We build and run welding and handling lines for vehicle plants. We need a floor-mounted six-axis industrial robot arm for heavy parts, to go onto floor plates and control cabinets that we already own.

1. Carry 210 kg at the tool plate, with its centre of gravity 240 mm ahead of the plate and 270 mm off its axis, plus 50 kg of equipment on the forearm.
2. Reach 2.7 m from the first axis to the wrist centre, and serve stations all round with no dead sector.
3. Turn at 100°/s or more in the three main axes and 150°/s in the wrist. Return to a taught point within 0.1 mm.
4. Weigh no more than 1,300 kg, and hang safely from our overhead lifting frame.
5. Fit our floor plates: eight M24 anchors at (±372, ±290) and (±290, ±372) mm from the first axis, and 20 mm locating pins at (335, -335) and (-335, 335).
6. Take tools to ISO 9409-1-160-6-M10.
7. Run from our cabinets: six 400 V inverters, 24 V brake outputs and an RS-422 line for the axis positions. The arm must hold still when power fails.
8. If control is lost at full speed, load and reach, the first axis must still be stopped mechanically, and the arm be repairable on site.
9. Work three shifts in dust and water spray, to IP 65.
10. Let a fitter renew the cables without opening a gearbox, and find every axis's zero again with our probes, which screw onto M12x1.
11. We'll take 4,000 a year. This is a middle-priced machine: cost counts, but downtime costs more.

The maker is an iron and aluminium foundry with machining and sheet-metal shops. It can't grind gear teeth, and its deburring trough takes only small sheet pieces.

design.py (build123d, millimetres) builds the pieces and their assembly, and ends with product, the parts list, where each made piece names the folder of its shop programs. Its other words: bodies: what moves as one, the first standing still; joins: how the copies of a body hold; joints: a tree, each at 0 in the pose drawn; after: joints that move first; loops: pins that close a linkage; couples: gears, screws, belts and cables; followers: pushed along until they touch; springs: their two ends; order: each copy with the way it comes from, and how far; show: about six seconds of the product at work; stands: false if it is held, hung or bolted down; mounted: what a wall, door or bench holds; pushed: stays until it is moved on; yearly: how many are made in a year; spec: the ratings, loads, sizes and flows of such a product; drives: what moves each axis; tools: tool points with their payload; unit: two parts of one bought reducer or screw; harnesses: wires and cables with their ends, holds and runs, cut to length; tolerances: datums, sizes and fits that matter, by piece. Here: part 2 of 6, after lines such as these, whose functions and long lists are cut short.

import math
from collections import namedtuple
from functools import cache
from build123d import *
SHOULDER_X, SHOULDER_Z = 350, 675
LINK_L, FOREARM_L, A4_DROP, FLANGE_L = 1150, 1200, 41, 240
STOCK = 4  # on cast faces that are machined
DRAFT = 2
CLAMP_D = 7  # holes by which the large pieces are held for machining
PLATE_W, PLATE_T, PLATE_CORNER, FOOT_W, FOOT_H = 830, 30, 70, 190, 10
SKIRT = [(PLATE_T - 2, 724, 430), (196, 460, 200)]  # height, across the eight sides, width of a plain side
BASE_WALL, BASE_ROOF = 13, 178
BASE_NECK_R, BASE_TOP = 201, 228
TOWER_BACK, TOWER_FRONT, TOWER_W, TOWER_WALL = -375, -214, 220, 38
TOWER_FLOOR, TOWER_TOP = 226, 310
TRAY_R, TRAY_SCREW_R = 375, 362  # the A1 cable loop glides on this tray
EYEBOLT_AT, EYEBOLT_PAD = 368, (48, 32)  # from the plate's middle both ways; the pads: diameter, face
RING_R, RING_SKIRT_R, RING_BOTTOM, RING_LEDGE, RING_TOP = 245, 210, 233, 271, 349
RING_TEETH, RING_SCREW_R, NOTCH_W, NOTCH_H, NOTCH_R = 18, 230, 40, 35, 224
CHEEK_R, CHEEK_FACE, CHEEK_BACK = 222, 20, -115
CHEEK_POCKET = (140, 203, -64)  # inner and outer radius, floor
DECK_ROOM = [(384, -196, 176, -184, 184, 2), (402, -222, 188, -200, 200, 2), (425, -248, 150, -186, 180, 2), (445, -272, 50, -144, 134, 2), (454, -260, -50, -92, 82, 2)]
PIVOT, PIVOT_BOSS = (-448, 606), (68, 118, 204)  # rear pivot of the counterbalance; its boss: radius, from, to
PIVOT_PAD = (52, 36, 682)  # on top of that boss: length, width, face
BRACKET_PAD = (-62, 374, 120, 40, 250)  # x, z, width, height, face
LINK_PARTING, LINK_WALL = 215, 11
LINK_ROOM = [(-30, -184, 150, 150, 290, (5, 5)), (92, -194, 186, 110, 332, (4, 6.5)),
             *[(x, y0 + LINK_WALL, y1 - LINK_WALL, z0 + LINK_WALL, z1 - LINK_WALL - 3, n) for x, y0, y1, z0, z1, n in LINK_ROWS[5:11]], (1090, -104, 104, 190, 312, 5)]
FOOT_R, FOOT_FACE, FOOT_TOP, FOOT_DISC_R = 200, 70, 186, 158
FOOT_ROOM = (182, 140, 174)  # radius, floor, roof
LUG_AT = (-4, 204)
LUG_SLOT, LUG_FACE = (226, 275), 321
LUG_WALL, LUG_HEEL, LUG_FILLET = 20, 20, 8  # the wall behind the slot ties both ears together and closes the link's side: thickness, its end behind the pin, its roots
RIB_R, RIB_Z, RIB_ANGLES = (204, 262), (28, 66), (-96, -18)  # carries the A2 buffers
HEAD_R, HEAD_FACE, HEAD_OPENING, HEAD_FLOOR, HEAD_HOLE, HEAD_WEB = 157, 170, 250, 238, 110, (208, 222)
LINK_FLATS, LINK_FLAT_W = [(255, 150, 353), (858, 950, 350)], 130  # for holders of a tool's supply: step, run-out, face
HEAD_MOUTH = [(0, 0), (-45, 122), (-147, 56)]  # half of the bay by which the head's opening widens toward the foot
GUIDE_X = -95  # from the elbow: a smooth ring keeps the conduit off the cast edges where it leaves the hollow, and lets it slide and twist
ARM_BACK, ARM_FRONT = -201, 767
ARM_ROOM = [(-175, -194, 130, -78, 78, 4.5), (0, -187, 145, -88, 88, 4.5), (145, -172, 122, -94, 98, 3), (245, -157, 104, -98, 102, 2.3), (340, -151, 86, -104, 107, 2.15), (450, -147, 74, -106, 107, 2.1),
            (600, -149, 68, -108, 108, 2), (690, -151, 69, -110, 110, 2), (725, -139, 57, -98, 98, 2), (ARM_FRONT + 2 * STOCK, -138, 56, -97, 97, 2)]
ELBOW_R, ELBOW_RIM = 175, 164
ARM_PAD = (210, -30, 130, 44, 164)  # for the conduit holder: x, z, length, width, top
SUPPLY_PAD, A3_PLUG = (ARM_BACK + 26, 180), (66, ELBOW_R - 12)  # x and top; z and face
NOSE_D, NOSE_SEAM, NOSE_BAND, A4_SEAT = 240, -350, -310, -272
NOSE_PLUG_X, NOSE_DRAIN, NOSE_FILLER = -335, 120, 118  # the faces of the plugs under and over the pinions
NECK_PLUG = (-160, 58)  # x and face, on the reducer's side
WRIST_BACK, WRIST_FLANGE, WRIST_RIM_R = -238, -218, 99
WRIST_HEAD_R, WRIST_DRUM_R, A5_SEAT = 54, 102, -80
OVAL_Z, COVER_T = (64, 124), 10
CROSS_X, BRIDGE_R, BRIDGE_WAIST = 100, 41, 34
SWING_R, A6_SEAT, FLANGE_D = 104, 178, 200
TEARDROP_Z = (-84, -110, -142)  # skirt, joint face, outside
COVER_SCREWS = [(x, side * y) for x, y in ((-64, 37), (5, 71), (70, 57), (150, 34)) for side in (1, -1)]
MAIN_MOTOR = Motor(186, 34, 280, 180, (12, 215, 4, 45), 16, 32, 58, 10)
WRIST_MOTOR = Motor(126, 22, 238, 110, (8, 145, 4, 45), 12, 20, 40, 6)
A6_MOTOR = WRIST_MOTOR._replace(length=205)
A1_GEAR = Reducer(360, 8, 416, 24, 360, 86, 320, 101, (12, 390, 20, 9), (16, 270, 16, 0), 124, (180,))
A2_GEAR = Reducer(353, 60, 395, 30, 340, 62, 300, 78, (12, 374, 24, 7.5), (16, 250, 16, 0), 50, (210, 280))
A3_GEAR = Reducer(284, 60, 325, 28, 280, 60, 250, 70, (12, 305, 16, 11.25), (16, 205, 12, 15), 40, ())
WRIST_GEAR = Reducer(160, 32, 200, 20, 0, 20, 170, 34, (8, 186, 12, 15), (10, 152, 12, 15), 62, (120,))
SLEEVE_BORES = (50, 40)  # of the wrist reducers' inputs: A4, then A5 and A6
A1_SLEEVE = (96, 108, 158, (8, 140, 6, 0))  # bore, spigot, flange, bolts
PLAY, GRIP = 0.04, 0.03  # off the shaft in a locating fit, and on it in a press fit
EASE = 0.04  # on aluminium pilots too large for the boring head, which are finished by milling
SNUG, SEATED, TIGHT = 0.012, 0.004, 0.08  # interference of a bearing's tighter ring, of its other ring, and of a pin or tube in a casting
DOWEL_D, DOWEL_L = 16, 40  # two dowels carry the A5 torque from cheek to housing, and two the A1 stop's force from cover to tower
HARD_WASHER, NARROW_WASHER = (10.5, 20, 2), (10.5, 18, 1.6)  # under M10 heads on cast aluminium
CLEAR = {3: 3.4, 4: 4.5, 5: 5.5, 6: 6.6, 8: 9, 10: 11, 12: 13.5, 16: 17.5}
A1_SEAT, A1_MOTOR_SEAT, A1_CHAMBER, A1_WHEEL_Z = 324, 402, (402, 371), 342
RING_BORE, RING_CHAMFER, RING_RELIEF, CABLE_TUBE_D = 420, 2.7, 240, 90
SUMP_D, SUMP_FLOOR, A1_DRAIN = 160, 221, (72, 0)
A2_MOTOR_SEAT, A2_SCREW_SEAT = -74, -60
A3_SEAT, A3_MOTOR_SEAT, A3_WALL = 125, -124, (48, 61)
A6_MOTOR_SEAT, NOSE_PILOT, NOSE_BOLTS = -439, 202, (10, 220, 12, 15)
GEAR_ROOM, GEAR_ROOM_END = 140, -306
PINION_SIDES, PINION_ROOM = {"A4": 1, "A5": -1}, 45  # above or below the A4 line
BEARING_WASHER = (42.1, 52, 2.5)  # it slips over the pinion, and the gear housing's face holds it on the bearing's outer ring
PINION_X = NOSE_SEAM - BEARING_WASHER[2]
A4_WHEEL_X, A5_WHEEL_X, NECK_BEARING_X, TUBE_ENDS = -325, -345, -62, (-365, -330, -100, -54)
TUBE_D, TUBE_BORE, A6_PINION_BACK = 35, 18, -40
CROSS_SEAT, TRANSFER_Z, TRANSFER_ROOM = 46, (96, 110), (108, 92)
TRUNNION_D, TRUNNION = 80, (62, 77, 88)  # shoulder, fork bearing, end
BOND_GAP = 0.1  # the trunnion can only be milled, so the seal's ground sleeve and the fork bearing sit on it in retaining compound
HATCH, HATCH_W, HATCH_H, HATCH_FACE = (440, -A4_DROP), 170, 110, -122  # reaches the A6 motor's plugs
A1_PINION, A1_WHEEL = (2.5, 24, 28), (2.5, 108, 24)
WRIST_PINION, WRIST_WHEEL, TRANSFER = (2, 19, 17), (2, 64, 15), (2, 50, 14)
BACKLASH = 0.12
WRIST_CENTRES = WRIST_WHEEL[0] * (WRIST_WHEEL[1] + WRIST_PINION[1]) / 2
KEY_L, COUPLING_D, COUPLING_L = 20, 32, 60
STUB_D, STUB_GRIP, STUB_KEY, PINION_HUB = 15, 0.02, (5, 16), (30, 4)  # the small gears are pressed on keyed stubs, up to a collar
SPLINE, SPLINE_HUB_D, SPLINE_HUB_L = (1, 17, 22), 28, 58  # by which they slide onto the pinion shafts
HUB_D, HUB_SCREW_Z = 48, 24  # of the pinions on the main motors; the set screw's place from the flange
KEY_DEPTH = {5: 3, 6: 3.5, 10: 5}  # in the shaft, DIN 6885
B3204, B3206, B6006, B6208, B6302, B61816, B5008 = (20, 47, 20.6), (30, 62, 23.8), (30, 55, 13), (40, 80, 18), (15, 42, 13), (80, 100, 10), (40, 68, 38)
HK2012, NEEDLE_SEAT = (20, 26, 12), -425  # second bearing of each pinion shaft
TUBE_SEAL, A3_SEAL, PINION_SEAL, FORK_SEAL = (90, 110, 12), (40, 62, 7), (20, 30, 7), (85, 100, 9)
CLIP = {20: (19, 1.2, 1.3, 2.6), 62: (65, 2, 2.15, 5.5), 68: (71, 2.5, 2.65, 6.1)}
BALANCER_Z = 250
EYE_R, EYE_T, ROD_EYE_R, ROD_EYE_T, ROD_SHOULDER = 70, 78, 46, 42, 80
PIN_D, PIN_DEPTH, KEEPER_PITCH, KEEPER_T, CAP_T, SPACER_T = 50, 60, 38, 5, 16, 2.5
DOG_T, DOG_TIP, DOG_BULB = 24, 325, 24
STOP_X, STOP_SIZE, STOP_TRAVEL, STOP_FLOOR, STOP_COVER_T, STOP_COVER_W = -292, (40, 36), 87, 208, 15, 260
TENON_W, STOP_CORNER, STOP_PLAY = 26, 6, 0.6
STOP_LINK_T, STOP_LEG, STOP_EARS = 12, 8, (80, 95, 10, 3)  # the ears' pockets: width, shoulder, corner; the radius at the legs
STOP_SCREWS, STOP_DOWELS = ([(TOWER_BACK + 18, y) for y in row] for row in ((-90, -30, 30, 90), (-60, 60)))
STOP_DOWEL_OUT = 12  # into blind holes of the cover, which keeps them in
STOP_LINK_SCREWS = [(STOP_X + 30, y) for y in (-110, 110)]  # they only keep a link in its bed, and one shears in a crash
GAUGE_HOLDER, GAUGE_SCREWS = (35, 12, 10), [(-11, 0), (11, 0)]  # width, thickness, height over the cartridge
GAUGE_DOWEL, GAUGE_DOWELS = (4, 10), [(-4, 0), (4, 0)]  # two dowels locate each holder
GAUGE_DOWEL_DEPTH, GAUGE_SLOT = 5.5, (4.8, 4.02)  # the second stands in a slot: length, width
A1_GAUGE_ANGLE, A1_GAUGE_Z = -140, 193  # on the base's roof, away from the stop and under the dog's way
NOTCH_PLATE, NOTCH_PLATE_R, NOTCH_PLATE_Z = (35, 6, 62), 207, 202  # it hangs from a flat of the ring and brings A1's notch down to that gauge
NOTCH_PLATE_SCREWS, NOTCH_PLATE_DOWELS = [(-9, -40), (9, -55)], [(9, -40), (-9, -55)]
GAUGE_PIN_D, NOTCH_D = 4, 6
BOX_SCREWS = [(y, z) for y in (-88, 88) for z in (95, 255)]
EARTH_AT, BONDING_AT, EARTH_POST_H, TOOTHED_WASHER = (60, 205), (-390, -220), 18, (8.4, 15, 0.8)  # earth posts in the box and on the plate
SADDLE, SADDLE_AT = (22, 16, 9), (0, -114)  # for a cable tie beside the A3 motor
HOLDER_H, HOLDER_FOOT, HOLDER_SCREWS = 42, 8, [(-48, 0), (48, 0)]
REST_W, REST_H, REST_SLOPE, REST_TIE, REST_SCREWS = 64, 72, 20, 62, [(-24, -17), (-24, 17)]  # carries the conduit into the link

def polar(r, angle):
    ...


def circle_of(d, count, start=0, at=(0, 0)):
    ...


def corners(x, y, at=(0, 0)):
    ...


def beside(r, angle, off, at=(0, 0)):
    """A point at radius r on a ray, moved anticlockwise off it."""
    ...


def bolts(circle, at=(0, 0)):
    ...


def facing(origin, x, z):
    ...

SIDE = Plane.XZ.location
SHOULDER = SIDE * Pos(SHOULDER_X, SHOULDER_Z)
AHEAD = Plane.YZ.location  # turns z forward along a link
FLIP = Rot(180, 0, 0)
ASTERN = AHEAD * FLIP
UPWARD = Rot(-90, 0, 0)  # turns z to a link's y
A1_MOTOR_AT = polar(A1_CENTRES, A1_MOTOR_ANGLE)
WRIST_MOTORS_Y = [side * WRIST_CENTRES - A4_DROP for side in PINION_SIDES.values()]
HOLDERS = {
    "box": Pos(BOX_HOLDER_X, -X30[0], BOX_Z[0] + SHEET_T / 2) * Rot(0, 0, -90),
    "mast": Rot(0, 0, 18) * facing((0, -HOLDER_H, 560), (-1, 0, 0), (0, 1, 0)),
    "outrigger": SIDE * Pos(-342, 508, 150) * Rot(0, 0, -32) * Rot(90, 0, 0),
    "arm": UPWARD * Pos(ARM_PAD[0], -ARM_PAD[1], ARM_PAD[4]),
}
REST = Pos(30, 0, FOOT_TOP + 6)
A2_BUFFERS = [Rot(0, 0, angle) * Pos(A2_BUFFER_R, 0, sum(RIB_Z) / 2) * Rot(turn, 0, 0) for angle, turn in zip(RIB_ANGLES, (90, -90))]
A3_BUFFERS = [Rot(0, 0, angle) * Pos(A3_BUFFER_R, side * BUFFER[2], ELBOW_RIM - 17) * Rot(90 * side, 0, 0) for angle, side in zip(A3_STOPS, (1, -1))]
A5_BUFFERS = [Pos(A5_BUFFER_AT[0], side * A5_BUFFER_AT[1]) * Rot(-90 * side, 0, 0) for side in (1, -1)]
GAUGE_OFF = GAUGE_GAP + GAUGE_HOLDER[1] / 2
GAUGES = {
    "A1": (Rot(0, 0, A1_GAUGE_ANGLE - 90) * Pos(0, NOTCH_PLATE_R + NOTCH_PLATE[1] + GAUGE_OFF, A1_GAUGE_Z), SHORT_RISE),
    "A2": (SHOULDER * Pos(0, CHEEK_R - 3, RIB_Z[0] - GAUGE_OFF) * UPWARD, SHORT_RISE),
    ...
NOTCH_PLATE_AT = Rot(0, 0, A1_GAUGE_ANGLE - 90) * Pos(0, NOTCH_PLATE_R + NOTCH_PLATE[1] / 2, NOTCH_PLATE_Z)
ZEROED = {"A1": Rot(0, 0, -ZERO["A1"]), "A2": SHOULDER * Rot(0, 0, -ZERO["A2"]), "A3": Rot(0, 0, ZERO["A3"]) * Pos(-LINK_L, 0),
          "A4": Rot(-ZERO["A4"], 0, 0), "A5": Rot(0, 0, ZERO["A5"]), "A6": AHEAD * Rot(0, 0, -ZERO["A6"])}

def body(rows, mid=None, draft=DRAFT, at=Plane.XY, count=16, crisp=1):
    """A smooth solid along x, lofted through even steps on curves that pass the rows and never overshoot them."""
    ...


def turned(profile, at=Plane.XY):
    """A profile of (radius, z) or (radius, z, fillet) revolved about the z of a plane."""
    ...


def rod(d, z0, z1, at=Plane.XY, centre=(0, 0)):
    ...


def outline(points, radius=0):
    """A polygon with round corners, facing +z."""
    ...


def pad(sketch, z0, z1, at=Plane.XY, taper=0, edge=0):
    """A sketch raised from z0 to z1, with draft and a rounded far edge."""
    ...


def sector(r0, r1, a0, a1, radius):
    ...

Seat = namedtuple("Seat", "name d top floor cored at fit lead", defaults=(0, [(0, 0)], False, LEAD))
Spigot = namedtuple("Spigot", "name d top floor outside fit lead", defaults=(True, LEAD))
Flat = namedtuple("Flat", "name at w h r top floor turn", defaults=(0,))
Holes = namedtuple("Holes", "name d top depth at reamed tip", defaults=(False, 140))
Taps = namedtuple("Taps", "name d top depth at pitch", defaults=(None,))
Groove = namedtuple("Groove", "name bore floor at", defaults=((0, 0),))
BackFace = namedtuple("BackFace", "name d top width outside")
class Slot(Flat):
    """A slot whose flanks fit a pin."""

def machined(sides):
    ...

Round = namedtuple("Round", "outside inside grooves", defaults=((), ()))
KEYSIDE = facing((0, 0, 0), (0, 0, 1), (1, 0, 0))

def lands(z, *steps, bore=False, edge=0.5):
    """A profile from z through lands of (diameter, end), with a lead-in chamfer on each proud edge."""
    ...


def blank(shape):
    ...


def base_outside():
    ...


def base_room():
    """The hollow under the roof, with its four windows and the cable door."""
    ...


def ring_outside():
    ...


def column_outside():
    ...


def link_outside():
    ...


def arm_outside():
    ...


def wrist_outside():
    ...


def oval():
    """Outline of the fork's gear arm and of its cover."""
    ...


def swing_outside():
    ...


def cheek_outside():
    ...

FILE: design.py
def plug_port(at, top, face, deep, tap=15):
    """Spot face, M16x1.5 thread and passage for a DIN 908 oil plug"""
    return [Seat("oil plug face", 26, top, face, 0, at), Holes("oil passage", 10, face, deep, at), Taps("oil plug", 16, face, tap, at, 1.5)]


def gauge_dowels(places):
    return Holes("gauge dowels", GAUGE_DOWEL[0], 0, GAUGE_DOWEL_DEPTH, places, True, tip=118)


def hole_and_slot(places, depth):
    """A reamed hole for the first gauge dowel, and for the second a slot that points at it and takes up any error in their distance"""
    ((x0, y0), (x1, y1)), (long, wide) = places, GAUGE_SLOT
    turn = math.degrees(math.atan2(y1 - y0, x1 - x0))
    return [Holes("gauge dowel", GAUGE_DOWEL[0], 0, depth, places[:1], True), Slot("dowel slot", beside(x1, -turn, y1), long, wide, wide / 2, 0, -depth, turn)]


def gauge_foot(axis, frame=Pos()):
    """The tapped and reamed holes under a gauge holder, on a piece that is drawn in that frame of its link"""
    return {"gauge foot": (frame.inverse() * GAUGES[axis][0], [Taps("gauge holder screws", 5, 0, 14, GAUGE_SCREWS), gauge_dowels(GAUGE_DOWELS)])}


def zero_notch(axis, frame=Pos()):
    """The conical notch that the pin of an axis's cartridge finds"""
    foot, rise = GAUGES[axis]
    return {f"{axis} notch": ((ZEROED[axis] * frame).inverse() * foot * Pos(0, -GAUGE_OFF, rise) * UPWARD, [Holes("zero notch", NOTCH_D, 0, 0.3, [(0, 0)], tip=118)])}


def link_bed(top, floor):
    """The channel for a stop link's legs, and the pockets on whose shoulders its ears hang"""
    wide, shoulder, corner, root = STOP_EARS
    return [Flat("channel for the stop link", (STOP_X, 0), TENON_W + 2 * (STOP_LEG + root), STOP_COVER_W, corner, top, floor),
            *[Flat("pocket for its ears", (STOP_X, side * (shoulder + 25)), wide, 50, corner, top, floor) for side in (1, -1)]]


TRAY_SCREWS = circle_of(2 * TRAY_SCREW_R, 4)
ANCHORS = [*corners(372, 290), *corners(290, 372)]
BASE_SIDES = {
    "underside": (FLIP, [
        *[Flat("foot", at, 250, 250, 40, STOCK, 0) for at in corners((PLATE_W - FOOT_W) / 2, (PLATE_W - FOOT_W) / 2)],
        Holes("anchor bolts M24", 25, 0, PLATE_T + 2, ANCHORS),
        Holes("locating pins", 20, 0, PLATE_T + 2, [(335, 335), (-335, -335)], True),
        Seat("face for the carrier screws", 304, -BASE_ROOF + 1, -BASE_ROOF - 2, 96),
        *plug_port([A1_DRAIN], -BASE_ROOF, -BASE_ROOF - 2, SUMP_FLOOR - BASE_ROOF)[1:]]),
    "top": (Pos(), [
        Flat("tower top", (TOWER_BACK + 16, 0), 90, 310, 40, TOWER_TOP + STOCK, TOWER_TOP),
        Seat("neck", 2 * BASE_NECK_R + 8, BASE_TOP + STOCK + 1, BASE_TOP, 96),
        Seat("A1 carrier pilot", A1_GEAR.out, BASE_TOP, A1_SEAT - A1_GEAR.out_h, 96, fit=True),
        Seat("oil sump", SUMP_D, A1_SEAT - A1_GEAR.out_h, SUMP_FLOOR, 96),
        Seat("tube seal", TUBE_SEAL[1], SUMP_FLOOR, SUMP_FLOOR - TUBE_SEAL[2], 96, fit=True),
        *link_bed(TOWER_FLOOR + 1, STOP_FLOOR),
        Seat("gauge seat", 38, SKIRT[1][0] + 1, A1_GAUGE_Z, 0, [tuple(GAUGES["A1"][0].position)[:2]]),
        Seat("eyebolt pads", EYEBOLT_PAD[0] + 4, EYEBOLT_PAD[1] + STOCK + 1, EYEBOLT_PAD[1], 0, corners(EYEBOLT_AT, EYEBOLT_AT)),
        Taps("eyebolts", 20, EYEBOLT_PAD[1], EYEBOLT_PAD[1] + 5, corners(EYEBOLT_AT, EYEBOLT_AT)),
        Holes("carrier screws", CLEAR[16], A1_SEAT - A1_GEAR.out_h, 46, bolts(A1_GEAR.out_bolts)),
        Holes("stop cover dowels", DOWEL_D, TOWER_TOP, DOWEL_L - STOP_DOWEL_OUT + 0.5, STOP_DOWELS, True, tip=118),
        Taps("stop cover screws", 12, TOWER_TOP, 26, STOP_SCREWS)]),
}
BASE_JIG = {"back": (facing((0, 0, 0), (0, -1, 0), (-1, 0, 0)), [Taps("box screws", 8, -TOWER_BACK, 16, BOX_SCREWS), Taps("earth post", 8, -TOWER_BACK, 16, [EARTH_AT])]),
            "plate": (Pos(), [Taps("earth post", 8, PLATE_T, PLATE_T - FOOT_H + 3, [BONDING_AT])]),
            "under the plate": (FLIP, [Taps("tray screws", 6, -FOOT_H, 11, TRAY_SCREWS)]),
            "tower": (Pos(), [Taps("stop link screws", 5, STOP_FLOOR, 11, STOP_LINK_SCREWS)])} | gauge_foot("A1")


def make_base():
    with BuildPart() as base:
        add(base_outside())
        add(base_room(), mode=Mode.SUBTRACT)
        add(machined(BASE_SIDES | BASE_JIG), mode=Mode.SUBTRACT)
    return base.part


RING_SCREWS = circle_of(2 * RING_SCREW_R, RING_TEETH, -1.5 * 360 / RING_TEETH)  # the first four also hold the stop dog
RING_SIDES = {
    "top": (Pos(), [
        Seat("joint face", 2 * RING_R + 10, RING_TOP + STOCK + 1, RING_TOP, RING_BORE - 12),
        Seat("room for the A1 flange", RING_BORE - 2, RING_TOP, A1_SEAT - A1_GEAR.thick, A1_GEAR.nose - 14),
        Seat("column pilot", RING_BORE, RING_TOP, RING_TOP - 10, RING_BORE - 4, fit=True, lead=RING_CHAMFER),  # an O-ring lies in the chamfer
        Seat("A1 case pilot", A1_GEAR.nose, A1_SEAT - A1_GEAR.thick, RING_RELIEF - 1, A1_GEAR.nose - 14, fit=True),
        Holes("column screws", CLEAR[16], RING_TOP, RING_TOP - RING_LEDGE + STOCK + 1, RING_SCREWS),
        Taps("A1 case screws", 12, A1_SEAT - A1_GEAR.thick, 25, bolts(A1_GEAR.case_bolts))]),
    "underside": (FLIP, [
        Spigot("ledge for the screw heads", 2 * RING_SKIRT_R + 2, STOCK + 2 - RING_LEDGE, -RING_LEDGE, 2 * RING_R + 6, False),
        Flat("flat for the notch plate", (NOTCH_PLATE_R + 11, 0), 22, 100, 10, -RING_BOTTOM, STOCK + 1 - RING_LEDGE, -A1_GAUGE_ANGLE)]),
}
RING_JIG = {"flat": (NOTCH_PLATE_AT * UPWARD * Pos(0, 0, -NOTCH_PLATE[1] / 2), [Taps("notch plate screws", 5, 0, 14, NOTCH_PLATE_SCREWS), gauge_dowels(NOTCH_PLATE_DOWELS)])}


def ring_relief():
    """Cast clear below the bore"""
    return rod(A1_GEAR.nose + 6, RING_BOTTOM - 1, RING_RELIEF)


def make_ring():
    with BuildPart() as ring:
        add(ring_outside())
        add(ring_relief(), mode=Mode.SUBTRACT)
        add(machined(RING_SIDES | RING_JIG), mode=Mode.SUBTRACT)
    return ring.part


BRACKET_SCREWS = [(BRACKET_PAD[0] + side * 38, BRACKET_PAD[1] + 6) for side in (1, -1)]
A1_PLUG, A2_PLUGS = (10, 112), [polar(162, angle) for angle in (112.5, 292.5)]
COLUMN_SIDES = {
    "underside": (FLIP, [
        Seat("spigot end", 2 * RING_R + 4, 7 + STOCK - RING_TOP, 6 - RING_TOP, A1_CHAMBER[0] - 12),
        Spigot("ring pilot", RING_BORE - 1.5 * PLAY, 6 - RING_TOP, -RING_TOP, 2 * RING_R + 6),
        Seat("gear chamber", A1_CHAMBER[0], 6 - RING_TOP, -A1_CHAMBER[1], 80),
        Seat("cable tube", CABLE_TUBE_D, -A1_CHAMBER[1], -A1_MOTOR_SEAT - 8, 80, fit=True),
        Taps("ring screws", 16, -RING_TOP, 25, RING_SCREWS)]),
    "top": (Pos(), [
        Flat("A1 motor seat", A1_MOTOR_AT, 200, 200, 32, A1_MOTOR_SEAT + STOCK, A1_MOTOR_SEAT),
        Seat("pinion hole", 72, A1_MOTOR_SEAT, A1_CHAMBER[1] - 1, 0, [A1_MOTOR_AT]),
        Seat("A1 motor pilot", MAIN_MOTOR.pilot, A1_MOTOR_SEAT, A1_MOTOR_SEAT - 8, 72, [A1_MOTOR_AT], True),
        Taps("A1 motor screws", 12, A1_MOTOR_SEAT, 17, bolts(MAIN_MOTOR.bolts, A1_MOTOR_AT)),
        Flat("gauge seat", tuple(GAUGES["A2"][0].position)[:2], 52, 24, 10, SHOULDER_Z + CHEEK_R + 1, GAUGES["A2"][0].position.Z)]),
    "link side": (SHOULDER, [
        Seat("A2 flange seat", A2_GEAR.flange + 7, CHEEK_FACE + STOCK + 1, CHEEK_FACE, A2_GEAR.pilot - 14),
        Seat("A2 case pilot", A2_GEAR.pilot, CHEEK_FACE, CHEEK_FACE - A2_GEAR.back - 4, 62, fit=True),
        Seat("shaft hole", 72, CHEEK_FACE - A2_GEAR.back - 4, A2_MOTOR_SEAT - STOCK - 1, 62),
        Holes("A2 case screws", CLEAR[12], CHEEK_FACE, CHEEK_FACE - CHEEK_POCKET[2] + 1, bolts(A2_GEAR.case_bolts)),
        Seat("pivot face", 150, PIVOT_BOSS[2] + STOCK + 1, PIVOT_BOSS[2], 40, [(PIVOT[0] - SHOULDER_X, PIVOT[1] - SHOULDER_Z)]),
        Seat("pivot pin", PIN_D, PIVOT_BOSS[2], PIVOT_BOSS[2] - PIN_DEPTH, 0, [(PIVOT[0] - SHOULDER_X, PIVOT[1] - SHOULDER_Z)], True),
        Flat("bracket pad", (BRACKET_PAD[0] - SHOULDER_X, BRACKET_PAD[1] - SHOULDER_Z), 140, 56, 10, BRACKET_PAD[4] + STOCK, BRACKET_PAD[4]),
        Taps("bracket screws", 10, BRACKET_PAD[4], 19, [(x - SHOULDER_X, z - SHOULDER_Z) for x, z in BRACKET_SCREWS])]),
    "motor side": (SHOULDER * FLIP, [
        Seat("A2 motor seat", 256, -CHEEK_BACK + 1, -A2_MOTOR_SEAT, 72),
        Seat("A2 motor pilot", MAIN_MOTOR.pilot, -A2_MOTOR_SEAT, -A2_MOTOR_SEAT - 8, 72, fit=True),
        Seat("faces for the case screws", 22, -CHEEK_POCKET[2] + 2, -A2_SCREW_SEAT, 0, bolts(A2_GEAR.case_bolts)),
        Taps("A2 motor screws", 12, -A2_MOTOR_SEAT, 17, bolts(MAIN_MOTOR.bolts)),
        *plug_port(A2_PLUGS, -CHEEK_POCKET[2] + 2, -A2_SCREW_SEAT + 2, 20)]),
}
COLUMN_JIG = {name: (HOLDERS[name], [Taps("holder screws", 8, 0, 16, HOLDER_SCREWS)]) for name in ("mast", "outrigger")}
COLUMN_JIG["filler"] = (Pos(*A1_PLUG, A1_MOTOR_SEAT + STOCK), [Taps("taper plug", 16, 0, 38, [(0, 0)], 1.5)])
COLUMN_JIG["pivot pad"] = (Pos(), [Taps("eyebolt", 16, PIVOT_PAD[2], 30, [(PIVOT[0], -sum(PIVOT_BOSS[1:]) / 2)])])
COLUMN_JIG |= gauge_foot("A2")
COLUMN_CLAMPS = {"underside": (FLIP, [Holes("clamping holes", CLAMP_D, 6 + STOCK - RING_TOP, 96, [RING_SCREWS[k] for k in (5, 7, 14, 16)])]),
                 "link side": (SIDE, [Holes("clamping holes", CLAMP_D, 160, 70, [(-245, 620)]), Holes("clamping holes", CLAMP_D, 106, 60, [(0, 480)]),
                                      Holes("clamping holes", CLAMP_D, RIB_Z[1] - 4, 54, [(152, 866)])])}


@cache
def column_rooms():
    """The well in the deck for the A1 motor, the harness and the oil filler, and the hollow under deck and cheek"""
    x, y = A1_MOTOR_AT
    plan = outline([(x - 115, y - 104), (-62, y - 104), (-48, -52), (56, -52), (56, 60), (34, 136), (x + 104, 136), (x + 104, y + 115), (x - 115, y + 115)], 12)
    with BuildPart() as hollow:
        add(body(DECK_ROOM, mid=0, draft=0, at=Plane((0, 0, 0), (0, 0, 1), (0, -1, 0)), count=9))
        add(rod(348, 360, 390))
        for corner in ([(270, 398), (360, 430), (428, 472), (255, 468)], [(118, 560), (168, 545), (150, 672), (134, 672)]):
            add(pad(outline(corner, 5), 0, -50, SIDE))
        add(pad(outline([(88, 362), (172, 362), (200, 396), (290, 412), (352, 450), (262, 474), (186, 530), (138, 606), (88, 420)], 6), 2, CHEEK_BACK + 18, SIDE))
        add(pad(outline([(232, 392), (293, 416), (295, 456), (217, 443)], 8), -10, RIB_Z[1] - 18, SIDE, edge=5))
        add(pad(outline([(-250, -38), (-72, -38), (-56, -66), (70, -66), (70, 64), (44, 150), (-22, 150), (-22, 250), (-250, 250)], 10), 350, 470), mode=Mode.SUBTRACT)
    return [pad(plan, A1_MOTOR_SEAT + STOCK, 535), hollow.part]


def make_column():
    with BuildPart() as column:
        add(column_outside())
        add(column_rooms(), mode=Mode.SUBTRACT)
        add(machined(COLUMN_SIDES | COLUMN_JIG) + machined(COLUMN_CLAMPS), mode=Mode.SUBTRACT)
    return column.part


def lug_fan():
    """What the rod eye sweeps as it swings on its pin."""
    x, y = LUG_AT
    with BuildSketch() as fan:
        with BuildLine():
            back = CenterArc(LUG_AT, ROD_EYE_R + 6, -90, 22)
            heel = (x - LUG_HEEL, (back @ 0).Y)
            Polyline(back @ 1, (x + 150, y + 4), (x + 150, y + 90), (x - 100, y + 90), (x - 100, y - 90), (heel[0], y - 90), heel, back @ 0)
        make_face()
        fillet(fan.vertices().sort_by_distance((*heel, 0))[0], LUG_FILLET)
    return fan.sketch


@cache
def link_room():
    """The hollow from the hood to the head, with the pocket in the foot"""
    r, floor, roof = FOOT_ROOM
    with BuildPart() as room:
        add(body(LINK_ROOM, mid=LINK_PARTING, draft=3, crisp=2))
        add(rod(2 * FOOT_R + 4, 0, floor), mode=Mode.SUBTRACT)
        add(rod(2 * FOOT_R + 4, roof, FOOT_TOP + 7), mode=Mode.SUBTRACT)
        add(pad(outline(corners(110, 260)), floor - 1, roof + 1), mode=Mode.SUBTRACT)
        add(pad(Pos(0, -LUG_WALL) * lug_fan(), roof, LINK_ROOM[1][4]), mode=Mode.SUBTRACT)
        add(turned([(0, floor), (r, floor, 8), (r, roof, 8), (0, roof)]))
        sill = HEAD_FLOOR + 2 * STOCK
        add(turned([(0, 0), (HEAD_R + 4, 0), (HEAD_R + 4, sill, 20), (0, sill)], Pos(LINK_L, 0)), mode=Mode.SUBTRACT)
    return room.part


EAR_FACE = BALANCER_Z - B5008[2] / 2 - SPACER_T


@cache
def lug_slot():
    """Room for the rod eye to swing between the lug's ears."""
    with BuildPart() as slot:
        add(pad(lug_fan(), *LUG_SLOT))
        fillet(slot.edges().filter_by(Plane.XY), LUG_FILLET)
        add(rod(PIN_D - 1, 0, EAR_FACE + 2, centre=LUG_AT), mode=Mode.SUBTRACT)
    return slot.part


ELBOW_COVER_SCREWS = corners(58, HOLDER_SCREWS[1][0])
ELBOW_COVER_HOLES = [*ELBOW_COVER_SCREWS, *[(GUIDE_X, y) for y, _ in HOLDER_SCREWS]]
A3_OUT, A3_SCREW_SEAT = A3_SEAT + A3_GEAR.out_h, HEAD_FLOOR - 18
LINK_SIDES = {
    "inner side": (FLIP, [
        Seat("room for the A2 case", A2_GEAR.nose + 8, 1 - FOOT_FACE, -CHEEK_FACE - A2_GEAR.out_h + 8, 180),
        Seat("A2 carrier pilot", A2_GEAR.out, -CHEEK_FACE - A2_GEAR.out_h + 8, -CHEEK_FACE - A2_GEAR.out_h, 180, fit=True),
        Taps("A2 carrier screws", 16, -CHEEK_FACE - A2_GEAR.out_h, 29, bolts(A2_GEAR.out_bolts)),
        Seat("room for the A3 case", A3_GEAR.nose + 8, 1 - HEAD_FACE, 6 - A3_OUT, HEAD_HOLE - 6, [(LINK_L, 0)]),
        Seat("A3 carrier pilot", A3_GEAR.out, 6 - A3_OUT, -A3_OUT, HEAD_HOLE - 6, [(LINK_L, 0)], True),
        Holes("A3 carrier screws", CLEAR[16], -A3_OUT, 27, bolts(A3_GEAR.out_bolts, (LINK_L, 0)))]),
    "outer side": (Pos(), [
        Seat("floor of the head", HEAD_OPENING - 2, HEAD_FLOOR + STOCK + 1, HEAD_FLOOR, HEAD_HOLE, [(LINK_L, 0)]),
        Seat("counterbores", 26, HEAD_FLOOR, A3_SCREW_SEAT, 0, bolts(A3_GEAR.out_bolts, (LINK_L, 0))),
        Taps("cover and holder screws", 8, HEAD_FLOOR, 16, [(LINK_L + x, y) for x, y in ELBOW_COVER_HOLES]),
        Flat("face for the keeper", (LUG_AT[0] + 13, LUG_AT[1]), 86, 56, 26, LUG_FACE + 16, LUG_FACE),
        Seat("rod pin, outer ear", PIN_D, LUG_FACE, EAR_FACE, 0, [LUG_AT], True),
        Seat("rod pin, inner ear", B5008[0], EAR_FACE, EAR_FACE - 24, 0, [LUG_AT], True),
        Taps("keeper screw", 10, LUG_FACE, 19, [(LUG_AT[0] + KEEPER_PITCH, LUG_AT[1])])]),
}
LINK_JIG = {"holder": (REST, [Taps("rest screws", 8, 0, 22, REST_SCREWS)])}
LINK_JIG["web"] = (Pos(LINK_L, 0), [Holes("clamping holes", CLAMP_D, HEAD_WEB[1], 20, corners(24, 24))])
LINK_JIG |= {f"buffer {k}": (place, [Taps("buffer screw", 8, 0, 16, [(0, 0)])]) for k, place in enumerate(A2_BUFFERS)}
LINK_JIG |= {f"flat {k}": (Pos(step + math.copysign(28, run_out - step), 0, face), [Taps("supply holder", 8, 0, 15, [(0, -15), (0, 15)])]) for k, (step, run_out, face) in enumerate(LINK_FLATS)}
LINK_JIG |= zero_notch("A2") | zero_notch("A3")


def link_openings():
    floor, r, head = HEAD_FLOOR + STOCK, HEAD_HOLE / 2, Pos(LINK_L, 0) * Rot(0, 0, 70)
    return [rod(180, 0, FOOT_ROOM[1] + 1), turned([(0, HEAD_FACE), (r, HEAD_FACE), (r - 2, HEAD_WEB[0], 4), (0, HEAD_WEB[0])], head),
            turned([(0, HEAD_WEB[1]), (r - 2, HEAD_WEB[1], 4), (r, floor), (HEAD_OPENING / 2, floor), (HEAD_OPENING / 2 + 5, 380), (0, 380)], head),
            pad(outline([*HEAD_MOUTH, *[(x, -y) for x, y in HEAD_MOUTH[:0:-1]]], 40), 300, 380, Pos(LINK_L, 0), taper=-DRAFT)]


def make_link_arm():
    with BuildPart() as link:
        add(link_outside())
        for hollow in (link_room(), lug_slot(), link_openings()):
            add(hollow, mode=Mode.SUBTRACT)
        add(machined(LINK_SIDES | LINK_JIG), mode=Mode.SUBTRACT)
    return link.part


@cache
def arm_room():
    """The hollow for the shafts and the A6 motor, walled off from the A3 oil"""
    with BuildPart() as room:
        add(body(ARM_ROOM, mid=0, count=24))
        add(turned([(0, A3_WALL[0]), (ELBOW_R - 5, A3_WALL[0], 20), (ELBOW_R - 5, 200), (0, 200)]), mode=Mode.SUBTRACT)
        add(pad(outline(corners(HATCH_W / 2 - 3, HATCH_H / 2 - 3, HATCH), 18), HATCH_FACE + 22, -200), mode=Mode.SUBTRACT)
        add(pad(outline(corners(HATCH_W / 2 - 20, HATCH_H / 2 - 14, HATCH), 20), -60, HATCH_FACE - 40))
    return room.part


HATCH_SCREWS = corners(HATCH_W / 2 - 13, HATCH_H / 2 - 16)
ARM_SIDES = {
    "link side": (Pos(), [
        Seat("A3 flange seat", A3_GEAR.flange + 5, ELBOW_RIM + STOCK + 1, A3_SEAT, A3_GEAR.pilot - 14),
        Seat("shaft hole", 50, A3_WALL[1] + STOCK + 1, A3_WALL[0] - 1),
        Seat("A3 case pilot", A3_GEAR.pilot + EASE, A3_SEAT, A3_WALL[1], 50, fit=True),
        Seat("input seal", A3_SEAL[1], A3_WALL[1], A3_WALL[1] - A3_SEAL[2] - 1, 50, fit=True),
        Taps("A3 case screws", 12, A3_SEAT, 30, bolts(A3_GEAR.case_bolts))]),
    "motor side": (FLIP, [
        Seat("A3 motor seat", 284, STOCK + 1 - A3_MOTOR_SEAT, -A3_MOTOR_SEAT, 168),
        Seat("A3 motor pilot", MAIN_MOTOR.pilot + EASE, -A3_MOTOR_SEAT, 70, 168, fit=True),
        Taps("A3 motor screws", 12, -A3_MOTOR_SEAT, 24, bolts(MAIN_MOTOR.bolts)),
        Taps("saddle screw", 5, -A3_MOTOR_SEAT, 12, [SADDLE_AT]),
        Flat("hatch face", (HATCH[0], -HATCH[1]), HATCH_W + 30, HATCH_H + 30, 32, STOCK - HATCH_FACE, -HATCH_FACE),
        Taps("hatch screws", 6, -HATCH_FACE, 15, [(HATCH[0] + x, y - HATCH[1]) for x, y in HATCH_SCREWS])]),
    "nose": (Pos(0, -A4_DROP) * AHEAD, [
        Seat("wrist face", 260, ARM_FRONT + STOCK + 1, ARM_FRONT, 190),
        Seat("wrist pilot", NOSE_PILOT, ARM_FRONT, ARM_FRONT - 62, 190, fit=True),
        Taps("wrist screws", 10, ARM_FRONT, 23, bolts(NOSE_BOLTS))]),
    "back": (ASTERN, [
        Flat("motor face", (-20, 0), 450, 220, 40, STOCK + 1 - ARM_BACK, -ARM_BACK),
        Seat("wrist motor pilots", WRIST_MOTOR.pilot + EASE, -ARM_BACK, -ARM_ROOM[0][0] - 1, 100, [(y, 0) for y in WRIST_MOTORS_Y], True),
        Taps("wrist motor screws", 8, -ARM_BACK, 20, [at for y in WRIST_MOTORS_Y for at in bolts(WRIST_MOTOR.bolts, (y, 0))])]),
}
ARM_JIG = {f"buffer {k}": (place, [Taps("buffer screw", 8, 0, 16, [(0, 0)])]) for k, place in enumerate(A3_BUFFERS)}
ARM_JIG["top"] = (UPWARD, [
    Taps("holder screws", 8, ARM_PAD[4], 16, [(ARM_PAD[0] + x, -ARM_PAD[1]) for x, _ in HOLDER_SCREWS]),
    Holes("oil passage", 10, A3_PLUG[1], 26, [(0, -A3_PLUG[0])]),
    Taps("taper plug", 16, A3_PLUG[1], 15, [(0, -A3_PLUG[0])], 1.5)])
ARM_JIG |= gauge_foot("A3")


def make_forearm():
    with BuildPart() as arm:
        add(arm_outside())
        add(arm_room(), mode=Mode.SUBTRACT)
        add(machined(ARM_SIDES | ARM_JIG), mode=Mode.SUBTRACT)
    return arm.part


# The two housings between forearm and wrist stand on their axis, z forward from the wrist centre.
# Flange sealant closes the joint between them and the one with the forearm, and is not drawn
NOSE_BACK = ARM_FRONT - FOREARM_L

PINIONS_AT = [(side * WRIST_CENTRES, 0) for side in PINION_SIDES.values()]
HOUSING_SCREWS, HOUSING_SCREW_SEAT = [(0, -88), (0, 88)], -415
BEARING_HOUSING = Round(lands(A6_MOTOR_SEAT, (NOSE_PILOT - 2 * PLAY, NOSE_BACK), (NOSE_D + 4, NOSE_SEAM), (GEAR_ROOM - PLAY, NOSE_SEAM + 3)),
                        lands(A6_MOTOR_SEAT, (A6_MOTOR.pilot, A6_MOTOR_SEAT + 8), (48, TUBE_ENDS[0]), (B6006[1] - SEATED, NOSE_SEAM + 3), bore=True))
BEARING_HOUSING_SIDES = {
    "front": (Pos(), [
        Seat("mouths of the pinion bores", 54, NOSE_SEAM + 4, NOSE_SEAM, 0, PINIONS_AT),
        Seat("pinion shafts", 30, NOSE_SEAM, NEEDLE_SEAT + HK2012[2] + 1, 0, PINIONS_AT),
        Seat("needle bearings", HK2012[1] - GRIP, NEEDLE_SEAT + HK2012[2] + 1, NEEDLE_SEAT - 2, 0, PINIONS_AT, True),
        Seat("bearing washers", BEARING_WASHER[1] + 0.2, NOSE_SEAM, PINION_X - 0.5, 30, PINIONS_AT),
        Seat("pinion bearings", B3204[1], PINION_X - 0.5, PINION_X - B3204[2], 30, PINIONS_AT, True),
        Seat("room for the shafts' circlips", 40, PINION_X - B3204[2], PINION_X - B3204[2] - 4, 30, PINIONS_AT),
        Holes("wrist screws", CLEAR[10], NOSE_SEAM, NOSE_SEAM - NOSE_BACK + 1, bolts(NOSE_BOLTS))]),
    "back": (FLIP, [
        Seat("pinion seals", PINION_SEAL[1], -A6_MOTOR_SEAT, -NOSE_BACK - PINION_SEAL[2], 0, PINIONS_AT, True),
        Seat("counterbores", 15, -A6_MOTOR_SEAT, -HOUSING_SCREW_SEAT, 0, HOUSING_SCREWS),
        Holes("housing screws", CLEAR[8], -HOUSING_SCREW_SEAT, NOSE_SEAM - HOUSING_SCREW_SEAT + 1, HOUSING_SCREWS),
        Taps("A6 motor screws", 8, -A6_MOTOR_SEAT, 20, bolts(A6_MOTOR.bolts))]),
}


def make_bearing_housing():
    with BuildPart() as housing:
        add(blank(BEARING_HOUSING))
        add(machined(BEARING_HOUSING_SIDES), mode=Mode.SUBTRACT)
    return housing.part


GEAR_HOUSING_SIDES = {
    "back": (FLIP, [
        Seat("joint face", 256, STOCK + 1 - NOSE_SEAM, -NOSE_SEAM, 126),
        Seat("gear room", GEAR_ROOM + EASE, -NOSE_SEAM, -GEAR_ROOM_END - 3, 126, fit=True),
        Seat("pinion rooms", PINION_ROOM, -NOSE_SEAM, -GEAR_ROOM_END, 0, PINIONS_AT),
        Holes("wrist screws", CLEAR[10], -NOSE_SEAM, A4_SEAT - NOSE_SEAM + 1, bolts(NOSE_BOLTS)),
        Taps("housing screws", 8, -NOSE_SEAM, 18, HOUSING_SCREWS)]),
    "front": (Pos(), [
        Seat("A4 flange seat", 256, A4_SEAT + STOCK + 1, A4_SEAT, 126),
        Seat("A4 case pilot", WRIST_GEAR.pilot + EASE, A4_SEAT, GEAR_ROOM_END, 126, fit=True),
        Taps("A4 case screws", 8, A4_SEAT, 23, bolts(WRIST_GEAR.case_bolts))]),
    **{name: (Rot(0, 0, turn) * AHEAD, plug_port([(0, NOSE_PLUG_X)], NOSE_D / 2 + 3, face, 0, tap=20)[::2]) for name, turn, face in (("top", 0, NOSE_FILLER), ("bottom", 180, NOSE_DRAIN))},
}
GEAR_HOUSING_JIG = gauge_foot("A4", AHEAD)


@cache
def gear_housing_outside():
    r = NOSE_D / 2
    return turned([(0, NOSE_SEAM - STOCK), (r + 2, NOSE_SEAM - STOCK), (r + 1, NOSE_BAND), (r, NOSE_BAND), (r - 1, A4_SEAT + STOCK), (0, A4_SEAT + STOCK)])


def make_gear_housing():
    with BuildPart() as housing:
        add(gear_housing_outside())
        add(machined(GEAR_HOUSING_SIDES | GEAR_HOUSING_JIG), mode=Mode.SUBTRACT)
    return housing.part


NECK_CORE = [(0, WRIST_BACK - 40), (52, WRIST_BACK - 40), (52, WRIST_FLANGE), (44, -150), (41.5, -110), (41.5, -88), (35, -84), (35, -20), (0, -20)]
WRIST_SIDES = {
    "reducer side": (FLIP, [
        Seat("A5 flange seat", 2 * WRIST_DRUM_R + 8, STOCK + 1 - A5_SEAT, -A5_SEAT, 148),
        Seat("A5 case pilot", WRIST_GEAR.pilot, -A5_SEAT, -A5_SEAT - WRIST_GEAR.back - 1, 70, fit=True),
        Seat("bevel room", 80, -A5_SEAT - WRIST_GEAR.back - 1, -40, 70),
        Taps("A5 case screws", 8, -A5_SEAT, 23, bolts(WRIST_GEAR.case_bolts))]),
    "trunnion side": (Pos(), [
        Seat("trunnion end", 104, TRUNNION[2] + 6, TRUNNION[2]),
        Spigot("trunnion", TRUNNION_D - BOND_GAP, TRUNNION[2], TRUNNION[0], 112),
        Seat("way for the bevel", 54, TRUNNION[2], 39, 44),
        Seat("cross shaft bearing", B3206[1], TRUNNION[2], CROSS_SEAT, 54, fit=True),
        Groove("circlip", B3206[1], CROSS_SEAT + B3206[2])]),
    "flange": (ASTERN, [
        Seat("rim", 220, 12 - WRIST_BACK, 4 - WRIST_BACK, 100),
        Seat("A4 carrier pilot", WRIST_GEAR.out, 4 - WRIST_BACK, -WRIST_BACK, 100, fit=True),
        Seat("way for the bevel", 76, 90, 10, 68),
        Seat("neck bearing", B6208[1] - SEATED, 88, -NECK_BEARING_X, 76, fit=True, lead=False),
        Holes("A4 carrier screws", CLEAR[10], -WRIST_BACK, 25, bolts(WRIST_GEAR.out_bolts)),
        BackFace("face for the screw heads", 134, -WRIST_FLANGE, 8, 200)]),
}
WRIST_JIG = {f"buffer {k}": (place, [Taps("buffer stud", 4, 0, 7, [(0, 0)])]) for k, place in enumerate(A5_BUFFERS)} | zero_notch("A4") | zero_notch("A5")
WRIST_JIG["neck"] = (FLIP, [Taps("taper plug", 16, NECK_PLUG[1], 18, [(NECK_PLUG[0], 0)], 1.5)])


def make_wrist_body():
    with BuildPart() as wrist:
        add(wrist_outside())
        add(turned(NECK_CORE, AHEAD), mode=Mode.SUBTRACT)
        add(machined(WRIST_SIDES | WRIST_JIG), mode=Mode.SUBTRACT)
    return wrist.part


FORK_SCREWS, FORK_PINS = [(140, y) for y in (-39, -13, 13, 39)], [(148, -64), (148, 64)]
SWING_SIDES = {
    "cover side": (Pos(), [
        Flat("cover face", (40, 0), 330, 200, 40, OVAL_Z[1] + STOCK + 4, OVAL_Z[1]),
        Seat("gear room", TRANSFER_ROOM[0], OVAL_Z[1], TRANSFER_ROOM[1], 0, [(0, 0), (CROSS_X, 0)]),
        Seat("way for the trunnion", 88, TRANSFER_ROOM[1], OVAL_Z[0] - 1),
        Seat("fork bearing and seal", B61816[1] - SEATED, TRANSFER_ROOM[1], OVAL_Z[0] + 3, 88, fit=True),
        Seat("way for the bevel", 54, TRANSFER_ROOM[1], 8, 0, [(CROSS_X, 0)]),
        Seat("cross shaft bearing", B3206[1], TRANSFER_ROOM[1], CROSS_SEAT, 54, [(CROSS_X, 0)], True),
        Groove("circlip", B3206[1], CROSS_SEAT + B3206[2], (CROSS_X, 0)),
        Taps("cover screws", 6, OVAL_Z[1], 15, COVER_SCREWS)]),
    "front": (AHEAD, [
        Seat("bevel room", 58, A6_SEAT + STOCK + 3, CROSS_X),
        Seat("A6 flange seat", 2 * SWING_R + 32, A6_SEAT + STOCK + 3, A6_SEAT, 58),
        Seat("A6 case pilot", WRIST_GEAR.pilot, A6_SEAT, A6_SEAT - WRIST_GEAR.back - 1, 58, fit=True),
        Taps("A6 case screws", 8, A6_SEAT, 23, bolts(WRIST_GEAR.case_bolts))]),
    "cheek side": (FLIP, [
        Flat("joint face", (150, 0), 90, 250, 40, 7 - TEARDROP_Z[1], -TEARDROP_Z[1]),
        Taps("cheek screws", 10, -TEARDROP_Z[1], 22, FORK_SCREWS),
        Holes("dowels", DOWEL_D, -TEARDROP_Z[1], DOWEL_L / 2 + 1, FORK_PINS, True, tip=118)]),
    "top": (UPWARD, plug_port([(CROSS_X + 13, -8)], 70, 44, 22)),
}
SWING_JIG = gauge_foot("A6")


def make_swing_housing():
    with BuildPart() as swing:
        add(swing_outside())
        add(machined(SWING_SIDES | SWING_JIG), mode=Mode.SUBTRACT)
    return swing.part


CHEEK_SCREWS, CHEEK_SCREW_SEAT = [*bolts(WRIST_GEAR.out_bolts), *FORK_SCREWS], TEARDROP_Z[2] + 11
CHEEK_SIDES = {
    "inside": (Pos(), [
        Seat("room for the A5 case", WRIST_GEAR.flange + 8, TEARDROP_Z[0] + 1, TEARDROP_Z[1]),
        Seat("A5 carrier pilot", WRIST_GEAR.out + EASE, TEARDROP_Z[1], A5_SEAT - WRIST_GEAR.out_h, fit=True),
        Flat("joint face", (163, 0), 84, 300, 40, TEARDROP_Z[1] + STOCK, TEARDROP_Z[1]),
        Flat("gauge seat", tuple(GAUGES["A5"][0].position)[:2], 44, 44, 10, TEARDROP_Z[0] + 1, GAUGES["A5"][0].position.Z),
        Holes("screws", CLEAR[10], TEARDROP_Z[1], 23, CHEEK_SCREWS),
        Holes("dowels", DOWEL_D, TEARDROP_Z[1], DOWEL_L / 2 + 1, FORK_PINS, True)]),
    "outside": (FLIP, [
        Seat("counterbores", HARD_WASHER[1] + 2, 1 - TEARDROP_Z[2], -CHEEK_SCREW_SEAT - HARD_WASHER[2], 0, CHEEK_SCREWS),
        *plug_port([(0, 0)], 1 - TEARDROP_Z[2], -3 - TEARDROP_Z[2], 27)]),
}
CHEEK_JIG = gauge_foot("A5")


def make_drive_cheek():
    with BuildPart() as cheek:
        add(cheek_outside())
        add(machined(CHEEK_SIDES | CHEEK_JIG), mode=Mode.SUBTRACT)
    return cheek.part


COVER_SIDES = {
    "inside": (FLIP, [Flat("sealing face", (40, 0), 330, 200, 40, 2, 0), Holes("screws", CLEAR[6], 0, COVER_T - 2, COVER_SCREWS)]),
    "outside": (Pos(), [Seat("spot faces", 13, COVER_T + 1, COVER_T - 3, 0, COVER_SCREWS)]),
}


@cache
def cover_outside():
    with BuildPart() as cover:
        for z, size in ((-2, 0.99), (COVER_T - 3, 0.985), (COVER_T, 0.95)):
            with BuildSketch(Plane((40 * (1 - size), 0, z))):
                add(oval().face().transform_geometry(Matrix([[size, 0, 0, 0], [0, size, 0, 0], [0, 0, 1, 0], [0, 0, 0, 1]])))
        loft(ruled=True)
    return cover.part


def make_wrist_cover():
    with BuildPart() as cover:
        add(cover_outside())
        add(machined(COVER_SIDES), mode=Mode.SUBTRACT)
    return cover.part


DOG_SIDES = {
    "top": (Pos(), [Flat("joint face", (RING_R - 47, 0), 110, 380, 20, 3, 0), Holes("screws", CLEAR[16], 0, DOG_T + 3, RING_SCREWS[:4])]),
    "underside": (FLIP, [Seat("spot faces", 28, DOG_T + 3, DOG_T, 0, RING_SCREWS[:4])]),
}


@cache
def dog_outside():
    mid = -DOG_T / 2
    with BuildPart() as dog:
        for z, less in ((-DOG_T - 2, 0.5), (mid, 0), (2, 0.5)):
            with BuildSketch(Plane.XY.offset(z)):
                add(sector(RING_SKIRT_R + 3 + 2.4 * less, RING_R + 5 - 2.4 * less, less - 35, 35 - less, 10))  # a forging needs 5 degrees of draft
        loft(ruled=True)
        add(turned([(0, RING_R - 10), (13, RING_R - 10), (13, RING_R + 12), (DOG_BULB, DOG_TIP - 40, 30), (DOG_BULB, DOG_TIP, 22), (0, DOG_TIP)], Pos(0, 0, mid) * AHEAD))
        for face in (-3, 3 - DOG_T):
            add(pad(outline([(RING_R - 14, -62), (DOG_TIP - 40, -15), (DOG_TIP - 40, 15), (RING_R - 14, 62)]), mid, face, taper=5))
    return dog.part


def make_stop_dog():
    with BuildPart() as dog:
        add(dog_outside())
        add(machined(DOG_SIDES), mode=Mode.SUBTRACT)
    return dog.part


def keyseats(*seats, key=6, length=KEY_L):
    """Closed keyseats to DIN 6885, each (shaft diameter, middle)."""
    return {"keyseats": (KEYSIDE, [Flat("keyseat", (z, 0), length, key, key / 2, d / 2 + 0.2, d / 2 - KEY_DEPTH[key]) for d, z in seats])}


def stub_keyseat(end):
    key, length = STUB_KEY
    return {"stub": keyseats((STUB_D, end - length / 2 - 2.5), key=key, length=length)["keyseats"]}


def keyway_top(bore, key=6):
    return bore / 2 - KEY_DEPTH[key] + min(key, 8) + 0.3


def keyway(shape, bore, key=6):
    return pad(outline([(0, -key / 2), (keyway_top(bore, key), -key / 2), (keyway_top(bore, key), key / 2), (0, key / 2)]), shape.outside[0][1], shape.outside[-1][1])


def half_tooth(m, teeth, r):
    """Half the angle, in degrees, that a 20 degree involute tooth spans at radius r."""
    pressure = math.radians(20)
    roll = math.acos(min(m * teeth / 2 * math.cos(pressure) / r, 1))
    return math.degrees((math.pi / 2 - BACKLASH / m) / teeth + math.tan(pressure) - pressure - math.tan(roll) + roll)


def tooth_gaps(gear, z):
    """What the hob takes from a spur gear's rim."""
    m, teeth, face = gear
    root, tip = m * (teeth / 2 - 1.25), m * (teeth / 2 + 1.25)
    start = max(root, m * teeth / 2 * math.cos(math.radians(20)))
    radii = [start + (tip - start) * t for t in (0, 0.15, 0.4, 0.7, 1)]
    low, high = ([polar(r, side * (180 / teeth - half_tooth(m, teeth, r))) for r in (root, *radii)] for side in (-1, 1))
    with BuildSketch() as gap:
        with BuildLine():
            Spline(*low[1:])
            Line(low[-1], high[-1])
            Spline(*high[:0:-1])
            Polyline(*((high[1], high[0], low[0], low[1]) if start > root else (high[1], low[1])))
        make_face()
    cutter = Solid.extrude(Pos(0, 0, z) * gap.face(), (0, 0, face))
    return [Rot(0, 0, 360 * (k + 0.5) / teeth) * cutter for k in range(teeth)]


def bevel_flank(gear, count):
    """Points up one flank of a mitre gear's tooth gap, on the back cone; the apex is the origin and the gap lies toward +x."""
    m, teeth, _ = gear
    slant, points = math.sqrt(0.5), []
    for k in range(count):
        h = m * (-1.25 + 2.3 * k / (count - 1))
        angle = 180 / teeth - half_tooth(m, teeth / slant, m * teeth / slant / 2 + h) / slant
        points.append(Vector(*polar(m * teeth / 2 + h * slant, angle), h * slant - m * teeth / 2))
    return points


def bevel_gaps(gear):
    m, teeth, _ = gear
    flank = [p * (m * teeth / (p.X - p.Z)) for p in bevel_flank(gear, 9)]
    wires = []
    for size in (0.55, 1.3):
        a, b = ([Vector(p.X, side * p.Y, p.Z) * size for p in flank] for side in (1, -1))
        wires.append(Wire([Edge.make_spline(a), Edge.make_line(a[-1], b[-1]), Edge.make_spline(b[::-1]), Edge.make_line(b[0], a[0])]))
    cutter = Solid.make_loft(wires, ruled=True)
    return [Rot(0, 0, 360 * (k + 0.5) / teeth) * cutter for k in range(teeth)]


def bevel_head(gear, back=None):
    """Profile of a mitre gear's head: back cone from that diameter, rim, face cone."""
    m, teeth, face = gear
    r, rise = m * teeth / 2, 0.9 * m * math.sqrt(0.5)
    slope, rim, front = (r + rise) / (r - rise), r + m / 2, round(r - face * math.sqrt(0.5))
    return [*([(back / 2, back / 2 - 2 * r), (rim, rim - 2 * r)] if back else []), (rim, -rim / slope), (front * slope, -front)]


CABLE_TUBE = Round([(CABLE_TUBE_D / 2 - 1.5, 204), (CABLE_TUBE_D / 2, 206.5),  # lead-in for the lip of the seal
                    *lands(204, (CABLE_TUBE_D, A1_WHEEL_Z + A1_WHEEL[2]), (CABLE_TUBE_D + 6, A1_CHAMBER[1]), (CABLE_TUBE_D + TIGHT, A1_MOTOR_SEAT + 9), edge=1)[2:]],
                   lands(204, (CABLE_TUBE_D - 10, A1_MOTOR_SEAT + 9), bore=True, edge=2))
HUB_GRUB = Rot(0, 0, 180) * KEYSIDE * Pos(HUB_SCREW_Z, 0, HUB_D / 2)
A1_PINION_END = A1_MOTOR_SEAT - A1_WHEEL_Z
A1_TEETH_Z = A1_PINION_END - A1_PINION[2]
A1_PINION_BLANK = Round(lands(HUB_SCREW_Z - 9, (HUB_D, A1_TEETH_Z), (A1_PINION[0] * (A1_PINION[1] + 2), A1_PINION_END)), lands(HUB_SCREW_Z - 9, (MAIN_MOTOR.shaft, A1_PINION_END), bore=True))
HUB_JIG = {"hub": (HUB_GRUB, [Taps("set screw", 8, 0, 11, [(0, 0)])])}
CENTRE_GEAR = Round(lands(0, (A1_WHEEL[0] * (A1_WHEEL[1] + 2), A1_WHEEL[2])), lands(0, (A1_SLEEVE[1], A1_WHEEL[2]), bore=True))
CENTRE_GEAR_SIDES = {"top": (Pos(), [Seat("counterbores", 15, A1_WHEEL[2], A1_WHEEL[2] - 9, 0, bolts(A1_SLEEVE[3])), Holes("screws", CLEAR[8], A1_WHEEL[2] - 9, 16, bolts(A1_SLEEVE[3]))])}
PINION_TEETH_Z, PINION_END = [x - 1 - PINION_X for x in (A4_WHEEL_X, A5_WHEEL_X)], -118
SPLINE_D, SPLINE_END, SPLINE_RELIEF = SPLINE[0] * SPLINE[1], PINION_END + SPLINE[2], 12  # the relief lets the hob run out
PINION_SHAFTS = [Round([(SPLINE_D / 2 - 1.5, PINION_END), (SPLINE_D / 2 + 1, PINION_END + 3), (SPLINE_D / 2 + 1, SPLINE_END + SPLINE_RELIEF),
                        *lands(SPLINE_END + SPLINE_RELIEF + 1, (B3204[0] - SEATED, -B3204[2] - 1), (B3204[0] + SNUG, 0), (26, z - PINION_HUB[1]), (STUB_D + STUB_GRIP, z + WRIST_PINION[2]))[1:]], (),
                       [(SPLINE_D - 2.6, SPLINE_END, SPLINE_END + SPLINE_RELIEF, 22), (CLIP[20][0], -B3204[2] - CLIP[20][2], -B3204[2], 22)]) for z in PINION_TEETH_Z]
PINION_SHAFT_KEYS = [stub_keyseat(z + WRIST_PINION[2]) for z in PINION_TEETH_Z]
WRIST_PINION_BLANK = Round(lands(-PINION_HUB[1], (PINION_HUB[0], 0), (WRIST_PINION[0] * (WRIST_PINION[1] + 2), WRIST_PINION[2])), lands(-PINION_HUB[1], (STUB_D, WRIST_PINION[2]), bore=True))
A4_SLEEVE_X = A4_SEAT - WRIST_GEAR.back
A4_WHEEL = Round(lands(A4_WHEEL_X, (WRIST_WHEEL[0] * (WRIST_WHEEL[1] + 2), A4_WHEEL_X + WRIST_WHEEL[2]), (58, A4_SLEEVE_X), (SLEEVE_BORES[0] + GRIP, A4_SLEEVE_X + 42)),
                 lands(A4_WHEEL_X, (TUBE_D + 2, A4_SLEEVE_X + 42), bore=True))
A4_WHEEL_KEYS = keyseats((SLEEVE_BORES[0], A4_SLEEVE_X + 27))
